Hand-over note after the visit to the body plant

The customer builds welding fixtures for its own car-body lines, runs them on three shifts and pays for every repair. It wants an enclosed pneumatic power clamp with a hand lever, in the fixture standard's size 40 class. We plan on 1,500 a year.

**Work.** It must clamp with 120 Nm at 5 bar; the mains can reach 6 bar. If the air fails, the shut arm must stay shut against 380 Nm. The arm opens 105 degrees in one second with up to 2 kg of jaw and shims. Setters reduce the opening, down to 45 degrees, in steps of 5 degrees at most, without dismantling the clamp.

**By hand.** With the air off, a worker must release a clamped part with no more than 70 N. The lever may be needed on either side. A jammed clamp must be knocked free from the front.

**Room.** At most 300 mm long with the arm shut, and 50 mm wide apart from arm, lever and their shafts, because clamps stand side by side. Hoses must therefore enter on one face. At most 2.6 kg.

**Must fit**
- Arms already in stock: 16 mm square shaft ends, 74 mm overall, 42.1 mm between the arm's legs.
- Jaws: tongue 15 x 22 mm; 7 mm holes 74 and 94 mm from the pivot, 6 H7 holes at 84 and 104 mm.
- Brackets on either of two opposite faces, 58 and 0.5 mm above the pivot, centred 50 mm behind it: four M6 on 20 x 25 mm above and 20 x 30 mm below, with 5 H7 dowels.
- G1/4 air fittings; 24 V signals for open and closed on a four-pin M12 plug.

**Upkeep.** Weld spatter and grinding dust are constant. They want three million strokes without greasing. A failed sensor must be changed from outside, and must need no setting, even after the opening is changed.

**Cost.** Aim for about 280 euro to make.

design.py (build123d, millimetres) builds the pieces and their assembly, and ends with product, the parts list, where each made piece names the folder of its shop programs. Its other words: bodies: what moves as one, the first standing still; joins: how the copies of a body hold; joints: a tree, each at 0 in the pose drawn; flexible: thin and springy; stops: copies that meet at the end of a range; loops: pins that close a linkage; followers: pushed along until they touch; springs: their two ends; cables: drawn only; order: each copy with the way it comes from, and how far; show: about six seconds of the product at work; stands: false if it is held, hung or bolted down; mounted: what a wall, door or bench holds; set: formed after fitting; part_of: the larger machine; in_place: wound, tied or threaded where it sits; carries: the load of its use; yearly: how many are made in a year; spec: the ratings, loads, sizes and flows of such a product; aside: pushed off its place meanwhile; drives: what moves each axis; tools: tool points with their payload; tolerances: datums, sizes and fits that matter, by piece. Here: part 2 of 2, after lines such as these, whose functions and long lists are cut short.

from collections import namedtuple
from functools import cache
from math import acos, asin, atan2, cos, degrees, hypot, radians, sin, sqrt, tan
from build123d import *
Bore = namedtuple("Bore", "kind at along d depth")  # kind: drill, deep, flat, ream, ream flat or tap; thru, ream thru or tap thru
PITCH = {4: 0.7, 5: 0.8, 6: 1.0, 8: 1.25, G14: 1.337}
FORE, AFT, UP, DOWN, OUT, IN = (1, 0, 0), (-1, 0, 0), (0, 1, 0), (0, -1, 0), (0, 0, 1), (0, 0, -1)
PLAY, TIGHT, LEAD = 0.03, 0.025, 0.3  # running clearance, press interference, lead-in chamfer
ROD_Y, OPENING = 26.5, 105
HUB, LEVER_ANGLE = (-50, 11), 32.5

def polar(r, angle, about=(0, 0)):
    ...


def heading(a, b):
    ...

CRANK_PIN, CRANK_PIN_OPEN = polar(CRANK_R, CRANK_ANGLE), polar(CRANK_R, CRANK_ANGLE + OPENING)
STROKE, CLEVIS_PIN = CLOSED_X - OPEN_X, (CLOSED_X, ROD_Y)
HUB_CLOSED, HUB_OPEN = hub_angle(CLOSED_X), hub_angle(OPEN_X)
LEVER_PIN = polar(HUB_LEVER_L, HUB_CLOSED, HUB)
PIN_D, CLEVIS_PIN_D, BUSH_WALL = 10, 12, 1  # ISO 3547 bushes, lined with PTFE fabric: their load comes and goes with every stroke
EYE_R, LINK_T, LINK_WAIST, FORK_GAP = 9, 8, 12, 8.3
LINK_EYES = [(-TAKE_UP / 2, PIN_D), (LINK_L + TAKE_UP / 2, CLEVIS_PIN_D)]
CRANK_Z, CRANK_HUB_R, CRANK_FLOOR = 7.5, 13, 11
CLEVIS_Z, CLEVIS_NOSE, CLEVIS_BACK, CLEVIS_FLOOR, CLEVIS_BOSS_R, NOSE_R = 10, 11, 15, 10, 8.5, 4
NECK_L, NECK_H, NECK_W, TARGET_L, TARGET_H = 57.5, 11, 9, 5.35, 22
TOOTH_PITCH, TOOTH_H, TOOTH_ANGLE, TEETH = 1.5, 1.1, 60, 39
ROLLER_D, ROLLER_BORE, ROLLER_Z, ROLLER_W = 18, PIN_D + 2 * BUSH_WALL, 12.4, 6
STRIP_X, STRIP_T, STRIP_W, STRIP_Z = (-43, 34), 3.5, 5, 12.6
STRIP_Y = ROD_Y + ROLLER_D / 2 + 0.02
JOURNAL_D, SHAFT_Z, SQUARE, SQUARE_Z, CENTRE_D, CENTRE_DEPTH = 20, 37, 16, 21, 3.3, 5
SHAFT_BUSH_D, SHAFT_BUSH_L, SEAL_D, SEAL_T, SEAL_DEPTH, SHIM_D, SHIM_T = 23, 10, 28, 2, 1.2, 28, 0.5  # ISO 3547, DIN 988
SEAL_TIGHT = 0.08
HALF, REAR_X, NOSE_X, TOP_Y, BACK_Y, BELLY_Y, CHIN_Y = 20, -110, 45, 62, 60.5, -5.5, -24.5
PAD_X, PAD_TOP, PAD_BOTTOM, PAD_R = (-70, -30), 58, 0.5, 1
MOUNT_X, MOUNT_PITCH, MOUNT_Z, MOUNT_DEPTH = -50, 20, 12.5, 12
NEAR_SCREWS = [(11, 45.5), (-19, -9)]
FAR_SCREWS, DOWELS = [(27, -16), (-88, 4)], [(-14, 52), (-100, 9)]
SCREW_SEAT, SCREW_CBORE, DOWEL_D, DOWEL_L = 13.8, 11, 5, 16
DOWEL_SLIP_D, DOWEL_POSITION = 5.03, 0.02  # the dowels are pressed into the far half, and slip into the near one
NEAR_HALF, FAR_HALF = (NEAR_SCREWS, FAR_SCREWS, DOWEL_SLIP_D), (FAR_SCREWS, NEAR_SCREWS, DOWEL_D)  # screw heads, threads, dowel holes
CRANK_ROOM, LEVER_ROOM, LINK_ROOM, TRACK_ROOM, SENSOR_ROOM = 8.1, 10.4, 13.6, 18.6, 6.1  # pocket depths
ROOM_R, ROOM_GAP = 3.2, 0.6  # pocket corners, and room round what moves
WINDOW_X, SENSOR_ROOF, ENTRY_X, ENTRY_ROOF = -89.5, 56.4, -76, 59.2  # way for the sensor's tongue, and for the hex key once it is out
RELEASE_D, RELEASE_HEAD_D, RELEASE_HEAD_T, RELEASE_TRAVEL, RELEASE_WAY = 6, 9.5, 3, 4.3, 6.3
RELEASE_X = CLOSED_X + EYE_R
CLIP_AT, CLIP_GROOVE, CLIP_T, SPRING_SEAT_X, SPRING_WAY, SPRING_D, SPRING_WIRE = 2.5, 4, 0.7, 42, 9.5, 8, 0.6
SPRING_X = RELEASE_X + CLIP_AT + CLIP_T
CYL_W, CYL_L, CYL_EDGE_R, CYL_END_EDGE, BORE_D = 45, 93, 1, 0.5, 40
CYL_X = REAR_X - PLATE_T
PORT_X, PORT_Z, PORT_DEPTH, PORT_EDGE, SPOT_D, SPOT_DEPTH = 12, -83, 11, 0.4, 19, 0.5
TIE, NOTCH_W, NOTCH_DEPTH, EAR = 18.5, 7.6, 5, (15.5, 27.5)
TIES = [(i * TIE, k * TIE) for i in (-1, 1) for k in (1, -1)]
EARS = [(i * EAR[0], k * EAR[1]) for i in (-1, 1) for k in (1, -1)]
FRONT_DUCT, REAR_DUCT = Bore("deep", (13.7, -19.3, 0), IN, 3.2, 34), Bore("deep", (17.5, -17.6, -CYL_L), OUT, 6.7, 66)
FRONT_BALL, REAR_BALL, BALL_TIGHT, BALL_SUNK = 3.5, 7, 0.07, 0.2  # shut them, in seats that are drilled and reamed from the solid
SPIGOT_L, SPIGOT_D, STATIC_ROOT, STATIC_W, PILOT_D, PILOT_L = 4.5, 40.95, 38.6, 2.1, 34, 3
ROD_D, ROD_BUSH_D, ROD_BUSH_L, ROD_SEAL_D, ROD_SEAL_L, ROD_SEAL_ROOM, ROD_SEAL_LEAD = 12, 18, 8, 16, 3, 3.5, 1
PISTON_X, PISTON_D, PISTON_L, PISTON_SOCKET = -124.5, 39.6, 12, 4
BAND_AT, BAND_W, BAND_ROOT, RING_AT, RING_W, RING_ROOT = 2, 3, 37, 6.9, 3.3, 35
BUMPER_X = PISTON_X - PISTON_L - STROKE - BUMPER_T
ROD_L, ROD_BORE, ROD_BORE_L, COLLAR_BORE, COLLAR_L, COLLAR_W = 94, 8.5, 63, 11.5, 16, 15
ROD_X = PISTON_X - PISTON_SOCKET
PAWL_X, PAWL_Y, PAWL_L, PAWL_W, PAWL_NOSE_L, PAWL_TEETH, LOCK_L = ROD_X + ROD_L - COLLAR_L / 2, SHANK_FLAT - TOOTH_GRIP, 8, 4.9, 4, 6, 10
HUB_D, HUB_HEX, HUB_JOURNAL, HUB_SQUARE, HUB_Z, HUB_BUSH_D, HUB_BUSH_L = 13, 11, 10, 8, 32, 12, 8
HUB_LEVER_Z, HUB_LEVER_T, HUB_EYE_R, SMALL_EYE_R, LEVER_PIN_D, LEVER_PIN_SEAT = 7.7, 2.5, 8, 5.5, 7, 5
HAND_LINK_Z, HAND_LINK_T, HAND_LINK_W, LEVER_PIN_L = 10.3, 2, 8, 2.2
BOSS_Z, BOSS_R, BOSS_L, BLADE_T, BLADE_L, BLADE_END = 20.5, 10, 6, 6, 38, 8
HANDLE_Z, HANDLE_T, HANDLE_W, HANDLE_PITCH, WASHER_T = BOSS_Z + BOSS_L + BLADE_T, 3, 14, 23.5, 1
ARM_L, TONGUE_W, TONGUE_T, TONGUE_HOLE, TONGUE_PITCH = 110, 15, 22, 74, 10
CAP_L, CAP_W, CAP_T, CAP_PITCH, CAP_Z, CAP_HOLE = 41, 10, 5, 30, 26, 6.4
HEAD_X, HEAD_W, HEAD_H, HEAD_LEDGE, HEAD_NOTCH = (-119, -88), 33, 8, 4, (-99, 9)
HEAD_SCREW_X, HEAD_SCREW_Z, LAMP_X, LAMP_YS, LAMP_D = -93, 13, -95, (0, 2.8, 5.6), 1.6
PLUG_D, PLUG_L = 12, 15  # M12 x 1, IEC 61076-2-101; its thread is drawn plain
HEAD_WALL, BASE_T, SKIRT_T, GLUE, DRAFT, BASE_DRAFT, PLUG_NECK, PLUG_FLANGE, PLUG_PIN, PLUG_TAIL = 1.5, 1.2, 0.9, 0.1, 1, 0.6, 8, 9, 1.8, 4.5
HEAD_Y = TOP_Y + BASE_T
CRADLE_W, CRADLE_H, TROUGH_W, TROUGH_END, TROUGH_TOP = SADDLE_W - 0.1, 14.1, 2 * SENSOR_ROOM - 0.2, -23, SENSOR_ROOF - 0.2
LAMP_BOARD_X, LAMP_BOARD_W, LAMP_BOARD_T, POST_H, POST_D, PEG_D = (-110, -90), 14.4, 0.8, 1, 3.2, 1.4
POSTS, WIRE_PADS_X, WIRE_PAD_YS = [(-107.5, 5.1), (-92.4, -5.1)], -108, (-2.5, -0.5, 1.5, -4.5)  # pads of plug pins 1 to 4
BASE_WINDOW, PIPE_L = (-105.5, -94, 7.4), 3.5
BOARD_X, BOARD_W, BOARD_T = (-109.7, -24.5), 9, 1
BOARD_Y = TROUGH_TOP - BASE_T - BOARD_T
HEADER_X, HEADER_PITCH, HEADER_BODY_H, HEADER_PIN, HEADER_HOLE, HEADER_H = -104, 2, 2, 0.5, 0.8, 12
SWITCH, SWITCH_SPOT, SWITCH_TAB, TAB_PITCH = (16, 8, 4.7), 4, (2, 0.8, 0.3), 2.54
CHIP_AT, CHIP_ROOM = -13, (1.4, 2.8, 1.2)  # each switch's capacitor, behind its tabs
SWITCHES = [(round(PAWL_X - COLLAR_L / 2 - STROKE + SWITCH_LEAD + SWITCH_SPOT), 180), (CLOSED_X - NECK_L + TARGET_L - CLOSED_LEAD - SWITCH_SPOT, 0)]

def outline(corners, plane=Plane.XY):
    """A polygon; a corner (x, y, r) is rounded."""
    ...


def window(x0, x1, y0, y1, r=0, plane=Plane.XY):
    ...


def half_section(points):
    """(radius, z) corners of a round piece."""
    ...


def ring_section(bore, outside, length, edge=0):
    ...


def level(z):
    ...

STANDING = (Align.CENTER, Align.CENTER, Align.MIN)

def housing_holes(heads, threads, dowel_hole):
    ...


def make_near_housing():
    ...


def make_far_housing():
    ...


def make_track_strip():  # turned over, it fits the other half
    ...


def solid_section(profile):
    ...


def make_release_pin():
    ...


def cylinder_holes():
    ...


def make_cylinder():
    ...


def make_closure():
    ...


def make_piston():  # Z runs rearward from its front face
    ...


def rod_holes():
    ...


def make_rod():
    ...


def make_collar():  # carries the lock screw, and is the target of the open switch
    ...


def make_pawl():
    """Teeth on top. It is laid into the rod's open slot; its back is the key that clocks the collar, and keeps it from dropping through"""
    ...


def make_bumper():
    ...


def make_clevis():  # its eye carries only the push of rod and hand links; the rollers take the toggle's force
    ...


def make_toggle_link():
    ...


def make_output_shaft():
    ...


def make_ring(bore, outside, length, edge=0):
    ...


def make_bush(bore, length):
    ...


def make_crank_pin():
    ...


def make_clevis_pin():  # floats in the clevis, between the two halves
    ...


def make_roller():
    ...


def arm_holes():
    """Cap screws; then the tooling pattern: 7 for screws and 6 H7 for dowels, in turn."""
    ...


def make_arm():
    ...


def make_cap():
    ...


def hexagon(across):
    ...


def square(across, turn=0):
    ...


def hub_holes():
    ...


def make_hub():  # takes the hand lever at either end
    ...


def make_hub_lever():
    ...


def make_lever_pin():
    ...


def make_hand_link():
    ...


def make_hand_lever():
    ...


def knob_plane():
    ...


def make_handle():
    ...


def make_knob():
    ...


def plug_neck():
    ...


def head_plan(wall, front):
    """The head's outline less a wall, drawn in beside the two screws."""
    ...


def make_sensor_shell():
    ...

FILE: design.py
def cradle(wall=0):
    """Holds the plug, fills the closure's saddle and lies on the housing's rear face round its window; with a wall, its hollow"""
    w = CRADLE_W / 2 - wall
    with BuildPart() as block:
        extrude(window(-w, w, HEAD_X[0] + wall, REAR_X - wall, plane=Plane.YX), CRADLE_H - wall, taper=BASE_DRAFT)
        fillet(block.edges().filter_by(Axis.X).group_by(Axis.Z)[0], ROOM_R - wall)
    return block.part


def trough(wall=0):
    """The well in the housing's window and the tongue under its roof; with a wall, their hollow, which is open below"""
    slope, top, roof = tan(radians(BASE_DRAFT)), -wall, TROUGH_TOP - HEAD_Y - wall
    lean, well, end, w = CRADLE_H * slope, WINDOW_X - GLUE - wall, TROUGH_END - wall, TROUGH_W / 2 - wall
    short = end - (CRADLE_H + roof) * slope
    side = [(REAR_X - lean, -CRADLE_H), (end if wall else short, -CRADLE_H), (short if wall else end, roof), (well, roof), (well - (top - roof) * slope, top), (REAR_X + top * slope, top)]
    above, below = (w - lean, w) if wall else (w, w - lean)
    with BuildPart() as block:
        extrude(outline(side, Plane.XZ), TROUGH_W, both=True)
        extrude(outline([(-below, -CRADLE_H), (below, -CRADLE_H), (above, 0), (-above, 0)], Plane.YZ), HEAD_X[0], mode=Mode.INTERSECT)
    return block.part


def make_sensor_base():
    with BuildPart() as base:
        extrude(head_plan(SKIRT_T + GLUE, WINDOW_X - 2 * GLUE), -BASE_T)
        add([cradle(), trough()])
        add([cradle(HEAD_WALL), trough(BASE_T)], mode=Mode.SUBTRACT)
        extrude(window(*BASE_WINDOW[:2], -BASE_WINDOW[2] / 2, BASE_WINDOW[2] / 2, 0.6), -BASE_T, mode=Mode.SUBTRACT)
        with Locations(*POSTS):
            Cylinder(POST_D / 2 - 0.3, POST_H, align=STANDING)
            Cylinder(PEG_D / 2, POST_H + LAMP_BOARD_T + 1.5, align=STANDING)
        plug_neck()
    return base.part


def make_potting():
    """Poured under vacuum into the upturned cartridge, level with the switches' faces. What fills the head, round lamp board, wires and plug, is not drawn"""
    board, switch = BOARD_Y - HEAD_Y, make_switch()
    with BuildPart() as resin:
        add(trough(BASE_T))
        split(bisect_by=level(board - SWITCH[2]))
        add([Pos(0, 0, board) * make_sensor_board(), Pos(HEADER_X, 0, board + BOARD_T) * make_header()], mode=Mode.SUBTRACT)
        with Locations(*[Pos(x, 0, board) * Rot(180, 0, turn) for x, turn in SWITCHES]):
            add(switch, mode=Mode.SUBTRACT)
            with Locations((CHIP_AT, 0)):
                Box(*CHIP_ROOM, align=STANDING, mode=Mode.SUBTRACT)
    return resin.part


def make_lamp_board():
    with BuildPart() as board:
        extrude(window(*LAMP_BOARD_X, -LAMP_BOARD_W / 2, LAMP_BOARD_W / 2), LAMP_BOARD_T)
        with Locations(*POSTS):
            Hole(PEG_D / 2 + 0.05)
        with Locations((HEADER_X, 0)), GridLocations(0, HEADER_PITCH, 1, 4):
            Hole(HEADER_HOLE / 2)
    return board.part


def make_sensor_board():
    with BuildPart() as board:
        extrude(window(*BOARD_X, -BOARD_W / 2, BOARD_W / 2), BOARD_T)
    return board.part


def make_release_spring():
    return make_ring(SPRING_D - 2 * SPRING_WIRE, SPRING_D, SPRING_SEAT_X - SPRING_X)


# ---- Bought parts
def make_cap_screw(d, length):
    head, key = {4: (7, 3), 5: (8.5, 4), 6: (10, 5)}[d]
    with BuildPart() as screw:
        revolve(solid_section([(d / 2 - 0.5, -length), (d / 2, 0.5 - length), (d / 2, 0), (head / 2, 0), (head / 2, 0.9 * d), (head / 2 - 0.1 * d, d)]), Axis.Z)
        extrude(level(d) * hexagon(key), -0.55 * d, mode=Mode.SUBTRACT)
    return screw.part


def make_piston_screw():
    with BuildPart() as screw:
        revolve(solid_section([(2.4, -16), (3, -15.4), (3, -3.72), (6.72, 0)]), Axis.Z)
        extrude(hexagon(4), -2.6, mode=Mode.SUBTRACT)
    return screw.part


def make_lock_screw():
    with BuildPart() as screw:
        revolve(solid_section([(3.4, -LOCK_L), (4, 0.6 - LOCK_L), (4, 0)]), Axis.Z)
        extrude(hexagon(4), -3.1, mode=Mode.SUBTRACT)
    return screw.part


def make_o_ring(bore, cord):
    with BuildPart() as ring:
        Torus((bore + cord) / 2, cord / 2)
    return ring.part


def make_rod_seal():
    """U-cup with its lips at Z = 0, toward the pressure, drawn into rod and seat."""
    a, b = ROD_D / 2, ROD_SEAL_D / 2
    with BuildPart() as seal:
        revolve(half_section([(a - 0.25, 0), (a + 0.5, 0), ((a + b) / 2, 1.5), (b - 0.5, 0), (b + 0.25, 0), (b - 0.1, ROD_SEAL_L), (a + 0.1, ROD_SEAL_L)]), Axis.Z)
    return seal.part


def make_piston_seal():
    """A lip toward each chamber, drawn into the bore, on a base that is drawn into the groove's root."""
    a, b, w = RING_ROOT / 2 - 0.1, BORE_D / 2, RING_W / 2 - 0.15
    side = [(a, w), (a + 1, w), (a + 1.4, 0.6), (b - 0.3, w), (b + 0.25, w)]
    with BuildPart() as seal:
        revolve(half_section([*side, (b - 0.4, 0), *((r, -z) for r, z in reversed(side))]), Axis.Z)
    return seal.part


def make_shaft_seal():
    """Its steel case is pressed into the recess once the shaft is in; the coned back leads the lip over the square."""
    a, b = JOURNAL_D / 2, (SEAL_D + SEAL_TIGHT) / 2
    with BuildPart() as seal:
        revolve(half_section([(a + 1, 0), (b, 0), (b, SEAL_T), (a + 0.3, SEAL_T), (a - 0.2, SEAL_T - 0.3), (a - 0.2, SEAL_T - 0.8)]), Axis.Z)
    return seal.part


def make_guide_band():
    with BuildPart() as band:
        revolve(ring_section(BAND_ROOT, BORE_D - 2 * PLAY, BAND_W), Axis.Z, 356)
    return band.part


def make_ball(d):
    with BuildPart() as ball:
        Sphere(d / 2)
    return ball.part


def make_e_clip():
    with BuildPart() as clip:
        revolve(ring_section(CLIP_GROOVE, 9, CLIP_T), Axis.Z)
        extrude(outline([(0, -1.5), (5, -2.2), (5, 2.2), (0, 1.5)]), CLIP_T, mode=Mode.SUBTRACT)
    return clip.part


# Pins 1 to 4 of IEC 61076-2-101. On the mating face, where X points left and the key is up: upper right, upper left, lower left, lower right.
PLUG_PINS = [(-PLUG_PIN, PLUG_PIN), (PLUG_PIN, PLUG_PIN), (PLUG_PIN, -PLUG_PIN), (-PLUG_PIN, -PLUG_PIN)]


def make_plug():
    """Z points into the head from its rear wall."""
    r, inside = PLUG_D / 2, HEAD_WALL + 0.15
    with BuildPart() as plug:
        revolve(half_section([(0, -6), (r - 1.5, -6), (r - 1.5, -PLUG_L), (r - 0.8, -PLUG_L), (r, 0.8 - PLUG_L), (r, 0), (PLUG_NECK / 2 - 0.03, 0),
                              (PLUG_NECK / 2 - 0.03, inside), (0, inside)]), Axis.Z)
        extrude(level(inside) * square(PLUG_FLANGE), 1.2)
        with Locations(*[(*p, 2 - PLUG_L) for p in PLUG_PINS]):
            Cylinder(0.5, PLUG_L - 2 + PLUG_TAIL, align=STANDING)
        with Locations((0, r - 1.7, 1 - PLUG_L)):  # A-coding key
            Box(1.2, 1.2, PLUG_L - 7, align=STANDING)
    return plug.part


def make_light_pipe():
    """Z points in from the shell's top; the foot lies under the roof, over its lamp."""
    with BuildPart() as pipe:
        revolve(solid_section([(LAMP_D / 2, 0), (LAMP_D / 2, HEAD_WALL), (1.2, HEAD_WALL), (1.2, PIPE_L)]), Axis.Z)
    return pipe.part


def make_switch():
    """It senses through its top, SWITCH_SPOT along +X from the middle; its three solder tabs are at the -X end."""
    with BuildPart() as switch:
        Box(*SWITCH, align=STANDING)
        with Locations((-(SWITCH[0] + SWITCH_TAB[0]) / 2, 0)), GridLocations(0, TAB_PITCH, 1, 3):
            Box(*SWITCH_TAB, align=STANDING)
    return switch.part


def make_header():
    with BuildPart() as header:
        Box(HEADER_PITCH, 4 * HEADER_PITCH, HEADER_BODY_H, align=STANDING)
        with GridLocations(0, HEADER_PITCH, 1, 4):
            Box(HEADER_PIN, HEADER_PIN, HEADER_H, align=STANDING)
    return header.part


# ---- Places
SIDE = Pos(0, 0, ARM_L) * Rot(90, 0, 0)


def world(x, y, z=0):
    return [x, -z, y + ARM_L]


def flat(at, z=0, turn=0):
    """A piece that lies in the side frame."""
    return SIDE * Pos(*at, z) * Rot(0, 0, turn)


def aimed(at, way):
    """A round piece with its Z along way."""
    return SIDE * Plane(at, z_dir=way).location


def both_sides(at, z, turn=0):
    """The near copy, and the far one turned over."""
    return [flat(at, z, turn), flat(at, -z, turn) * Rot(180, 0, 0)]


def on_rod(x, y=ROD_Y):
    return SIDE * Plane((x, y, 0), x_dir=IN, z_dir=FORE).location


def upright(x, y, z=0):
    return Pos(*world(x, y, z))


if __name__ == "__main__":
    strip, roller, cap, hub_lever, hand_link, lever_pin = make_track_strip(), make_roller(), make_cap(), make_hub_lever(), make_hand_link(), make_lever_pin()
    shaft_bush, shaft_seal, shim = make_ring(JOURNAL_D, SHAFT_BUSH_D, SHAFT_BUSH_L, 0.5), make_shaft_seal(), make_ring(JOURNAL_D + 0.1, SHIM_D, SHIM_T)
    hub_bush, dowel, washer = make_ring(HUB_JOURNAL, HUB_BUSH_D, HUB_BUSH_L, LEAD), make_ring(0, DOWEL_D, DOWEL_L, 0.5), make_ring(5.3, 9, WASHER_T)
    m6x25, m6x16, m6x10, m5x16, m5x10, m4x12 = (make_cap_screw(*size) for size in ((6, 25), (6, 16), (6, 10), (5, 16), (5, 10), (4, 12)))
    switch, light_pipe, link_place = make_switch(), make_light_pipe(), flat(CRANK_PIN, 0, heading(CRANK_PIN, CLEVIS_PIN))
    lever_screws, over = [HUB, polar(HANDLE_PITCH, LEVER_ANGLE, HUB)], Rot(180, 0, 0)
    roller_bush, cap_y = make_bush(PIN_D, ROLLER_W), (SQUARE - PLAY) / 2
    assembly = Compound(children=[
        SIDE * make_far_housing(),  # Far housing-1
        SIDE * make_near_housing(),  # Near housing-1
        *[flat(p, -DOWEL_L / 2) * dowel for p in DOWELS],  # Dowel
        *[aimed((*p, SCREW_SEAT), OUT) * m6x25 for p in NEAR_SCREWS],  # Housing screw
        *[aimed((*p, -SCREW_SEAT), IN) * m6x25 for p in FAR_SCREWS],  # Housing screw
        *[upright(MOUNT_X + i * MOUNT_PITCH / 2, PAD_TOP, k * MOUNT_Z) * m6x10 for k in (1, -1) for i in (-1, 1)],  # Mounting screw
        *[place * strip for place in both_sides((0, STRIP_Y + STRIP_T / 2), STRIP_Z)],  # Track strip
        *[place * shaft_bush for place in both_sides((0, 0), CRANK_ROOM)],  # Shaft bush
        *[place * shaft_seal for place in both_sides((0, 0), HALF - SEAL_DEPTH)],  # Shaft seal
        *[place * hub_bush for place in both_sides(HUB, LEVER_ROOM)],  # Hub bush
        on_rod(CYL_X) * make_cylinder(),  # Cylinder-1
        on_rod(CYL_X) * make_closure(),  # Cylinder closure-1
        *[on_rod(REAR_X - NOTCH_DEPTH) * Pos(*p) * m4x12 for p in TIES],  # Cylinder screw
        *[on_rod(CYL_X) * Pos(*p) * over * m5x16 for p in EARS],  # Closure screw
        on_rod(CYL_X - SPIGOT_L / 2) * make_o_ring(38, 1.5),  # Closure O-ring-1
        on_rod(CYL_X - FRONT_BALL / 2 - BALL_SUNK) * Pos(FRONT_DUCT.at) * make_ball(FRONT_BALL),  # Sealing ball-1
        on_rod(CYL_X + REAR_BALL / 2 + BALL_SUNK) * Pos(REAR_DUCT.at) * make_ball(REAR_BALL),  # Rear sealing ball-1
        on_rod(REAR_X + PILOT_L - ROD_BUSH_L) * make_ring(ROD_D, ROD_BUSH_D, ROD_BUSH_L, LEAD),  # Rod bush-1
        on_rod(REAR_X + PILOT_L - ROD_BUSH_L - ROD_SEAL_L) * make_rod_seal(),  # Rod seal-1
        on_rod(BUMPER_X) * make_bumper(),  # Bumper-1
        on_rod(PISTON_X) * over * make_piston(),  # Piston-1
        on_rod(PISTON_X - RING_AT - RING_W / 2) * make_piston_seal(),  # Piston seal-1
        on_rod(PISTON_X - BAND_AT - BAND_W) * make_guide_band(),  # Guide band-1
        on_rod(PISTON_X - PISTON_L) * over * make_piston_screw(),  # Piston screw-1
        on_rod(ROD_X) * make_rod(),  # Piston rod-1
        on_rod(PAWL_X - COLLAR_L / 2) * make_collar(),  # Collar-1
        upright(PAWL_X, ROD_Y + PAWL_Y + PAWL_L) * over * make_pawl(),  # Pawl-1
        upright(PAWL_X, ROD_Y + PAWL_Y + PAWL_L + LOCK_L) * make_lock_screw(),  # Lock screw-1
        flat(CLEVIS_PIN) * make_clevis(),  # Clevis-1
        flat(CLEVIS_PIN) * make_clevis_pin(),  # Clevis pin-1
        *[place * roller for place in both_sides(CLEVIS_PIN, ROLLER_Z)],  # Guide roller
        *[place * roller_bush for place in both_sides(CLEVIS_PIN, ROLLER_Z)],  # Roller bush
        link_place * make_toggle_link(),  # Toggle link-1
        link_place * Pos(LINK_EYES[0][0], 0, -LINK_T / 2) * make_bush(PIN_D, LINK_T),  # Crank pin bush-1
        link_place * Pos(LINK_EYES[1][0], 0, -LINK_T / 2) * make_bush(CLEVIS_PIN_D, LINK_T),  # Clevis pin bush-1
        flat(CRANK_PIN, -CRANK_Z) * make_crank_pin(),  # Crank pin-1
        SIDE * make_output_shaft(),  # Output shaft-1
        *[place * shim for place in both_sides((0, 0), CRANK_Z + 0.05)],  # Thrust washer
        SIDE * make_arm(),  # Arm-1
        *[upright(0, cap_y, k * CAP_Z) * cap for k in (1, -1)],  # Arm cap
        *[upright(i * CAP_PITCH / 2, cap_y + CAP_T, k * CAP_Z) * m6x16 for k in (1, -1) for i in (-1, 1)],  # Cap screw
        flat(HUB, 0, HUB_CLOSED) * make_hub(),  # Hand hub-1
        *[place * hub_lever for place in both_sides(HUB, HUB_LEVER_Z, HUB_CLOSED)],  # Hub lever
        *[place * lever_pin for place in both_sides(LEVER_PIN, HUB_LEVER_Z + HUB_LEVER_T)],  # Lever pin
        *[place * hand_link for place in both_sides(LEVER_PIN, HAND_LINK_Z, heading(LEVER_PIN, CLEVIS_PIN))],  # Hand link
        flat(HUB, BOSS_Z, LEVER_ANGLE) * make_hand_lever(),  # Hand lever-1
        flat(HUB, HANDLE_Z, LEVER_ANGLE) * make_handle(),  # Handle-1
        flat(HUB, HANDLE_Z, LEVER_ANGLE) * knob_plane().location * make_knob(),  # Knob-1
        *[flat(p, HANDLE_Z + HANDLE_T) * washer for p in lever_screws],  # Lock washer
        *[flat(p, HANDLE_Z + HANDLE_T + WASHER_T) * m5x10 for p in lever_screws],  # Lever screw
        on_rod(RELEASE_X) * make_release_pin(),  # Release pin-1
        on_rod(RELEASE_X + CLIP_AT) * make_e_clip(),  # E-clip-1
        on_rod(SPRING_X) * make_release_spring(),  # Release spring-1
        upright(0, BOARD_Y) * make_sensor_board(),  # Sensor board-1
        *[upright(x, BOARD_Y) * Rot(180, 0, turn) * switch for x, turn in SWITCHES],  # Inductive sensor
        upright(HEADER_X, BOARD_Y + BOARD_T) * make_header(),  # Pin header-1
        upright(0, HEAD_Y) * make_potting(),  # Potting-1
        upright(0, HEAD_Y + POST_H) * make_lamp_board(),  # Lamp board-1
        upright(0, HEAD_Y) * make_sensor_base(),  # Sensor base-1
        upright(0, HEAD_Y) * make_sensor_shell(),  # Sensor shell-1
        *[upright(LAMP_X, TOP_Y + HEAD_H, -y) * over * light_pipe for y in LAMP_YS],  # Light pipe
        on_rod(HEAD_X[0], HEAD_Y) * make_plug(),  # M12 plug-1
        *[upright(HEAD_SCREW_X, TOP_Y + HEAD_LEDGE, k * HEAD_SCREW_Z) * m4x12 for k in (1, -1)],  # Sensor screw
    ])


# ---- Product
def made(folder, material, finish, *holes):
    threads = [{"male": False, "d": h.d, "pitch": PITCH[h.d], "from": list(h.at), "to": [a + h.depth * b for a, b in zip(h.at, h.along)]}
               for h in holes if h.kind.startswith("tap")]
    return {"folder": folder, "material": material, "finish": finish, **({"threads": threads} if threads else {})}


def mirrored(holes):
    return [h._replace(at=(*h.at[:2], -h.at[2]), along=(*h.along[:2], -h.along[2])) for h in holes]


def copies(name, *numbers):
    return [f"{name}-{n}" for n in numbers]


def put(what, way=None, travel=40):
    return {"put": [what] if isinstance(what, str) else what, **({"from": way, "travel": travel} if way else {})}


def half_steps(housing, n, inside):
    return [put(housing), put([f"Shaft bush-{n}", f"Hub bush-{n}", f"Track strip-{n}"], inside)]


NEAR, FAR, FRONT, REAR, ABOVE, BELOW = [0, -1, 0], [0, 1, 0], [1, 0, 0], [-1, 0, 0], [0, 0, 1], [0, 0, -1]
ALU, ALLOY, BEARING_STEEL, GREY = "aluminium 6061-T6", "alloy steel 42CrMo4", "bearing steel 100Cr6", "grey anodised aluminium"
RIVET_STEEL = "cold-heading steel C10C"
TOOL_POINT = world(0, -TONGUE_HOLE - 2 * TONGUE_PITCH)
KNOB_WAY = list(Plane(flat(HUB, HANDLE_Z, LEVER_ANGLE) * knob_plane().location).z_dir)

product = {
    "name": "Pneumatic power clamp, size 40, with hand lever",
    "yearly": 1500,
    "pieces": {
        "Far housing": made("far_housing", ALU, GREY, *mirrored(housing_holes(*FAR_HALF))),
        "Near housing": made("near_housing", ALU, GREY, *housing_holes(*NEAR_HALF)),
        "Track strip": made("track_strip", "tool steel O1", "steel"),
        "Cylinder": made("cylinder", ALU, GREY, *cylinder_holes()),
        "Cylinder closure": made("closure", ALU, GREY),
        "Bumper": made("bumper", "rubber NBR", "black rubber"),
        "Piston": made("piston", ALU, "aluminium"),
        "Piston rod": made("rod", ALLOY, "chrome", *rod_holes()),
        "Collar": made("collar", ALLOY, "blackened steel", Bore("tap thru", (0, TARGET_H, COLLAR_L / 2), DOWN, 8, TARGET_H - COLLAR_BORE / 2)),
        "Pawl": made("pawl", ALLOY, "steel"),
        "Clevis": made("clevis", ALLOY, "steel"),
        "Clevis pin": made("clevis_pin", BEARING_STEEL, "steel"),
        "Crank pin": made("crank_pin", BEARING_STEEL, "steel"),
        "Guide roller": made("roller", BEARING_STEEL, "steel"),
        "Toggle link": made("toggle_link", ALLOY, "steel"),
        "Output shaft": made("output_shaft", "case-hardening steel 16MnCr5", "blackened steel"),
        "Arm": made("arm", ALLOY, "blackened steel", *arm_holes()),
        "Arm cap": made("cap", ALLOY, "zinc steel"),
        "Hand hub": made("hub", ALLOY, "blackened steel", *hub_holes()),
        "Hub lever": made("hub_lever", ALLOY, "steel"),
        "Lever pin": made("lever_pin", RIVET_STEEL, "steel") | {"set": True},
        "Hand link": made("hand_link", ALLOY, "steel"),
        "Hand lever": made("hand_lever", "steel C45", "zinc steel", Bore("tap thru", (HANDLE_PITCH, 0, BOSS_L + BLADE_T), IN, 5, BLADE_T)),
        "Handle": made("handle", ALLOY, "zinc steel"),
        "Knob": made("knob", "bakelite", "#e02424 plastic"),
        "Release pin": made("release_pin", ALLOY, "blackened steel"),
        "Release spring": made("release_spring", "spring steel", "steel"),
        "Sensor shell": made("sensor_shell", "PBT-GF30", "black plastic"),
        "Sensor base": made("sensor_base", "PBT-GF30", "black plastic"),
        "Sensor board": made("sensor_board", "FR4", "green plastic"),
        "Lamp board": made("lamp_board", "FR4", "green plastic"),
        "Dowel": {"bought": "ISO2338 5x16"},
        "Housing screw": {"bought": "ISO4762 M6x25", "finish": "zinc steel"},
        "Mounting screw": {"bought": "ISO4762 M6x10", "finish": "zinc steel"},  # they shut the holes; a bracket takes screws longer by its thickness
        "Cap screw": {"bought": "ISO4762 M6x16", "finish": "zinc steel"},
        "Closure screw": {"bought": "ISO4762 M5x16", "finish": "zinc steel"},
        "Lever screw": {"bought": "ISO4762 M5x10", "finish": "zinc steel"},
        "Cylinder screw": {"bought": "ISO4762 M4x12", "finish": "zinc steel"},
        "Sensor screw": {"bought": "ISO4762 M4x12", "finish": "zinc steel"},
        "Piston screw": {"bought": "ISO10642 M6x16"},
        "Lock screw": {"bought": "ISO4026 M8x10"},  # with a polyamide locking patch, DIN 267-28
        "E-clip": {"bought": "DIN6799 4"},
        "Sealing ball": {"bought": "BALL 3.5"},
        "Rear sealing ball": {"bought": "BALL 7"},
        "Closure O-ring": {"bought": "ORING 38x1.5", "material": "rubber NBR"},
        "Piston seal": {"bought": "NBR double-lip pneumatic piston seal 40 x 35 x 3", "material": "rubber NBR", "finish": "black rubber"},
        "Lock washer": {"bought": "serrated safety washer M5, 5.3 x 9 x 1", "material": "spring steel", "finish": "blackened steel"},
        "Shaft bush": {"bought": "steel-backed PTFE-lined bush ISO 3547, 20 x 23 x 10", "material": "steel", "finish": "steel", "grams": 7.5},
        "Roller bush": {"bought": "steel-backed PTFE-fabric-lined bush for pulsating loads, ISO 3547, 10 x 12 x 6", "material": "steel", "finish": "steel", "grams": 1.5},
        "Crank pin bush": {"bought": "steel-backed PTFE-fabric-lined bush for pulsating loads, ISO 3547, 10 x 12 x 8", "material": "steel", "finish": "steel", "grams": 2},
        "Clevis pin bush": {"bought": "steel-backed PTFE-fabric-lined bush for pulsating loads, ISO 3547, 12 x 14 x 8", "material": "steel", "finish": "steel", "grams": 2.4},
        "Thrust washer": {"bought": "shim washer DIN 988, 20 x 28 x 0.5", "material": "spring steel", "finish": "steel"},
        "Shaft seal": {"bought": "steel-cased NBR wiper 20 x 28 x 2", "material": "rubber NBR", "finish": "black rubber"},
        "Hub bush": {"bought": "wrapped bronze bush ISO 3547, 10 x 12 x 8", "material": "phosphor bronze", "finish": "bronze"},
        "Rod bush": {"bought": "sintered bronze bush ISO 2795, 12 x 18 x 8", "material": "sintered bronze", "finish": "bronze"},
        "Rod seal": {"bought": "NBR U-cup rod seal 12 x 16 x 3", "material": "rubber NBR", "finish": "black rubber"},
        "Guide band": {"bought": "slit PTFE guide ring 37 x 40 x 3", "material": "PTFE", "finish": "brown plastic", "flexible": True},
        "Inductive sensor": {"bought": "flat inductive sensor 16 x 8 x 4.7 with solder tabs, PNP, short-circuit proof, 10-30 V 100 mA, range 2 mm", "material": "PBT-GF30", "finish": "orange plastic", "grams": 1.2},
        "Pin header": {"bought": "surface-mount stacking pin header, 4-way, pitch 2, 12 high, 125 V 2 A", "material": "PA6", "finish": "black plastic", "grams": 0.15},
        "Potting": {"bought": "clear polyurethane potting resin", "material": "polyurethane", "finish": "clear", "grams": 4.3},
        "Light pipe": {"bought": "rear-mount light pipe 1.6 x 3.5 with foot", "material": "PC", "finish": "clear"},
        "M12 plug": {"bought": "M12 A-coded 4-pin male connector, 24 V 4 A", "material": "brass C360", "finish": "nickel", "grams": 7},
    },
    "bodies": {
        "frame": ["Far housing-1"],
        # The lock screw presses the pawl into the clevis's teeth with 10 to 15 Nm. With the arm open and the sensor taken out in one piece (two screws),
        # it stands free in the housing's window. Slackened by a turn, it lets the shank slide up to 50 out of the rod, which sets the opening
        "slider": ["Piston-1", "Piston seal-1", "Guide band-1", "Piston screw-1", "Piston rod-1", "Collar-1", "Pawl-1", "Lock screw-1", "Clevis-1", "Clevis pin-1"],
        "near roller": ["Guide roller-1", "Roller bush-1"],
        "far roller": ["Guide roller-2", "Roller bush-2"],
        "arm": ["Output shaft-1", "Crank pin-1", "Arm-1", *copies("Arm cap", 1, 2), *copies("Cap screw", 1, 2, 3, 4)],
        "link": ["Toggle link-1", "Crank pin bush-1", "Clevis pin bush-1"],
        "lever": ["Hand hub-1", "Hand lever-1", "Handle-1", "Knob-1", *(c for name in ("Hub lever", "Lever pin", "Lock washer", "Lever screw") for c in copies(name, 1, 2))],
        "near link": ["Hand link-1"],
        "far link": ["Hand link-2"],
        "release": ["Release pin-1", "E-clip-1"],
    },
    # Cap screws are grade 12.9, tightened to 8.7 Nm, the rear ones first. The lock screw is kept from turning by its patch.
    # The sensor screws pass clear through the shell's solid ledges and are tightened to 0.3 Nm, about 16 MPa under the head.
    # The other screws without a lock washer, but for those of sensor and mounting face, get thread locker, which is not listed
    "joins": [
        *([f"{name}-{n}", housing, how] for n, housing in ((1, "Near housing-1"), (2, "Far housing-1"))
          for name, how in (("Shaft bush", "press"), ("Hub bush", "press"), ("Shaft seal", "press"), ("Track strip", "glue"))),
        *([dowel, "Far housing-1", "press"] for dowel in copies("Dowel", 1, 2)),
        *([f"Lever pin-{n}", f"Hub lever-{n}", "stake"] for n in (1, 2)),
        *([f"Roller bush-{n}", f"Guide roller-{n}", "press"] for n in (1, 2)),
        ["Piston rod-1", "Piston-1", "glue"],  # anaerobic compound seals the screw's hole against air, and locks the screw
        *([pipe, "Sensor shell-1", "glue"] for pipe in copies("Light pipe", 1, 2, 3)),
        *([part, "Sensor board-1", "solder"] for part in ("Inductive sensor-1", "Inductive sensor-2", "Pin header-1")), ["Pin header-1", "Lamp board-1", "solder"],
        *([part, "Sensor base-1", "glue"] for part in ("Sensor shell-1", "M12 plug-1", "Potting-1")), ["M12 plug-1", "Sensor shell-1", "glue"],
        *([bush, "Toggle link-1", "press"] for bush in ("Crank pin bush-1", "Clevis pin bush-1")),
        ["Rod bush-1", "Cylinder closure-1", "press"], ["Sealing ball-1", "Cylinder-1", "press"], ["Rear sealing ball-1", "Cylinder-1", "press"], ["Bumper-1", "Cylinder-1", "glue"],
        ["Collar-1", "Piston rod-1", "press"], ["Crank pin-1", "Output shaft-1", "press"], ["Knob-1", "Handle-1", "glue"],
    ],
    "joints": [
        {"name": "piston", "type": "slide", "on": "frame", "moves": "slider", "at": world(REAR_X, ROD_Y), "axis": FRONT, "range": [-STROKE, 0]},
        {"name": "arm", "type": "hinge", "on": "frame", "moves": "arm", "at": world(0, 0), "axis": NEAR, "range": [-0.1, OPENING]},  # tightest at dead centre
        {"name": "toggle", "type": "hinge", "on": "arm", "moves": "link", "at": world(*CRANK_PIN), "axis": NEAR},
        {"name": "hand lever", "type": "hinge", "on": "frame", "moves": "lever", "at": world(*HUB), "axis": NEAR, "range": [0, HUB_OPEN - HUB_CLOSED]},
        *({"name": body, "type": "hinge", "on": "lever", "moves": body, "at": world(*LEVER_PIN, k * (HAND_LINK_Z + HAND_LINK_T / 2)), "axis": NEAR}
          for body, k in (("near link", 1), ("far link", -1))),
        *({"name": body, "type": "hinge", "on": "slider", "moves": body, "at": world(*CLEVIS_PIN, k * (ROLLER_Z + ROLLER_W / 2)), "axis": NEAR}
          for body, k in (("near roller", 1), ("far roller", -1))),
        {"name": "release", "type": "slide", "on": "frame", "moves": "release", "at": world(NOSE_X, ROD_Y), "axis": REAR, "range": [0, RELEASE_TRAVEL]},
    ],
    "loops": [{"between": [body, "slider"], "at": world(*CLEVIS_PIN, k * (HAND_LINK_Z + HAND_LINK_T / 2)), "axis": NEAR}
              for body, k in (("link", 0), ("near link", 1), ("far link", -1))],

    "stops": [{"joint": "piston", "at": 0, "between": ["Clevis-1", "Far housing-1"]}, {"joint": "piston", "at": -STROKE, "between": ["Piston-1", "Bumper-1"]}],
    "followers": [{"joint": "release", "between": ["Release pin-1", "Toggle link-1"], "toward": 1}],
    "springs": [{"copy": "Release spring-1", "from": ["release", world(SPRING_X, ROD_Y)], "to": ["frame", world(SPRING_SEAT_X, ROD_Y)]}],
    "drives": [{"joint": "piston", "by": ["Cylinder-1", "Piston-1"], "rated": 628, "peak": 754, "speed": 56}],  # bore 40 at 5 and 6 bar, one stroke a second
    "tools": [{"on": "Arm-1", "at": TOOL_POINT, "payload_kg": 2}],  # jaw and shims on the tongue, an estimate
    # Air: 3 to 6 bar from the fixture's 5/2 valve, 5 for the rated torque. The near port closes, the far port opens; the fixture's flow controls
    # set the speed, and its dump valve is the stop.
    # 24 V rail: from the fixture's controller on M12 pins 1 (+, brown) and 3 (-, blue), 0.25 A at most, to the lamp board's fuse and protective diode.
    # Both inductive sensors take that rail by the straight pins of the header, which bring their PNP outputs (100 mA) back to
    # the red lamp and pin 2 (closed, white) and to the yellow lamp and pin 4 (open, black). The green lamp shows the supply.
    "cables": [
        {"d": 0.6, "finish": f"{colour} plastic", "through": [
            ["frame", world(HEAD_X[0] + PLUG_TAIL, HEAD_Y + up, -across), FRONT], ["frame", world(WIRE_PADS_X, HEAD_Y + POST_H + LAMP_BOARD_T + 0.3, -y), FRONT]]}
        for colour, (across, up), y in zip(("brown", "white", "blue", "black"), PLUG_PINS, WIRE_PAD_YS)
    ],
    # Bushes, pins, hand links, tracks and teeth are packed for life with lithium grease NLGI 2 as they go in; bore and seals get pneumatic grease.
    "order": [
        {"group": "near half", "steps": half_steps("Near housing-1", 1, FAR)},
        *({"group": f"hand drive {n}", "steps": [put(f"Hub lever-{n}"), put(f"Hand link-{n}", way), put(f"Lever pin-{n}", way)]} for n, way in ((1, NEAR), (2, FAR))),
        *({"group": f"roller {n}", "steps": [put(f"Guide roller-{n}"), put(f"Roller bush-{n}", way)]} for n, way in ((1, FAR), (2, NEAR))),
        {"group": "link", "steps": [put("Toggle link-1"), put(["Crank pin bush-1", "Clevis pin bush-1"], NEAR)]},
        {"group": "crank", "steps": [put("Output shaft-1"), put("@link", ABOVE), put("Crank pin-1", NEAR)]},
        {"group": "piston", "steps": [put("Piston-1"), put("Piston seal-1", REAR), put("Guide band-1", FRONT)]},
        {"group": "closure", "steps": [put("Cylinder closure-1"), put("Rod seal-1", FRONT), put("Rod bush-1", FRONT), put("Closure O-ring-1", REAR)]},
        {"group": "barrel", "steps": [put("Cylinder-1"), put("Sealing ball-1", FRONT), put("Rear sealing ball-1", REAR), put("Bumper-1", FRONT, 90)]},
        {"group": "cylinder", "steps": [
            put("Piston rod-1"), put("Pawl-1", ABOVE), put("Collar-1", FRONT), put("@closure", REAR), put("@piston", REAR), put("Piston screw-1", REAR),
            put("@barrel", REAR), put(copies("Cylinder screw", 1, 2, 3, 4), FRONT),
            put("Clevis-1", FRONT, 80) | {"aside": {"Pawl-1": [0, 0, TOOTH_H]}}, put("Lock screw-1", ABOVE)]},
        {"group": "release", "steps": [put("Release pin-1"), put("Release spring-1", REAR), put("E-clip-1", NEAR)]},
        # The far half lies on its outer face, and the mechanism is stacked into it. The clevis slides over the link, and the pin drops through both.
        *half_steps("Far housing-1", 2, NEAR), put(copies("Dowel", 1, 2), NEAR),
        put("Thrust washer-2", NEAR), put("@roller 2", NEAR), put("@hand drive 2", NEAR), put("Hand hub-1", NEAR, 70), put("@crank", NEAR, 70),
        {"put": ["@cylinder"], "path": [[-2 * CLEVIS_NOSE, 0, 0], [0, -70, 0]]}, put(copies("Closure screw", 3, 4), REAR, 120),
        put("Clevis pin-1", NEAR, 60), put("@hand drive 1", NEAR), put("@roller 1", NEAR), put("Thrust washer-1", NEAR),
        {"put": ["@release"], "path": [[2.2, 0, 0], [0, -50, 0]]},
        put("@near half", NEAR, 60),
        put(copies("Housing screw", 1, 2), NEAR), put(copies("Housing screw", 3, 4), FAR), put(copies("Closure screw", 1, 2), REAR, 120),
        put("Shaft seal-1", NEAR), put("Shaft seal-2", FAR),
        {"group": "sensor strip", "steps": [put("Sensor board-1"), put(copies("Inductive sensor", 1, 2), BELOW), put("Pin header-1", ABOVE)]},
        {"group": "shell", "steps": [put("Sensor shell-1"), put(copies("Light pipe", 1, 2, 3), BELOW)]},
        {"group": "sensor", "steps": [put("Sensor base-1"), put("@sensor strip", BELOW), put("Lamp board-1", ABOVE), put("M12 plug-1", ABOVE), put("@shell", ABOVE),
                                      {"put": ["Potting-1"], "in_place": "poured"}]},
        {"put": ["@sensor"], "path": [[WINDOW_X - TROUGH_END - 1, 0, 0], [0, 0, 40]]},
        put(copies("Sensor screw", 1, 2), ABOVE), put(copies("Mounting screw", 1, 2, 3, 4), ABOVE),
        put("Arm-1", BELOW, 60), put(copies("Arm cap", 1, 2), ABOVE, 70), put(copies("Cap screw", 1, 3), ABOVE, 80), put(copies("Cap screw", 2, 4), ABOVE, 80),
        put("Hand lever-1", NEAR),
        {"group": "handle", "steps": [put("Handle-1"), put("Knob-1", KNOB_WAY, 60)]},
        put("@handle", NEAR), put(copies("Lock washer", 1, 2), NEAR), put(copies("Lever screw", 1, 2), NEAR),
    ],
    "show": [{"move": {"piston": -STROKE}, "seconds": 1.5}, {"move": {"piston": 0}, "seconds": 1.5}, {"light": True, "seconds": 1},
             {"move": {"piston": -STROKE}, "seconds": 1}, {"move": {"piston": 0}, "seconds": 1}],
    "carries": [{"on": ["Arm-1"], "newtons": 1280, "way": FRONT}],  # the work pushes back: 120 Nm at the tool point
    # Both dowel holes of a half are reamed in the set-up that cuts its parting face and bores its bush seats.
    "tolerances": {half: {"features": [{"at": [*p, side * DOWEL_L / 4], "size": "H7", "position": DOWEL_POSITION} for p in DOWELS]}
                   for half, side in (("Near housing", 1), ("Far housing", -1))},
    "stands": False, "mounted": ["Far housing-1", "Near housing-1"], "part_of": "welding fixture",
    "spec": {
        # The length is 256.5 and the release pin, which stands out when closed.
        "grams": 2300, "size": [264, None, None], "volts": 24, "mates": [["Cylinder-1", "G1/4"]],
        "work": [{"drive": "piston", "by": "fluid", "out": "arm", "travel": OPENING, "newtons": 120000, "rated": 628}],
        "loads": [{"joint": "arm", "newton_metres": 380}, {"joint": "hand lever", "newtons": 70}, {"in": "Cylinder-1", "bar": 6}],
        "flows": [{"of": "air", "bar": 6, "in": world(CYL_X + PORT_Z, ROD_Y + CYL_W / 2 - 3, k * PORT_X), "out": world(x, ROD_Y + 12), "bore": 2.5}
                  for k, x in ((1, PISTON_X - PISTON_L - STROKE / 2), (-1, (PISTON_X + CYL_X - SPIGOT_L) / 2))],
    },
}
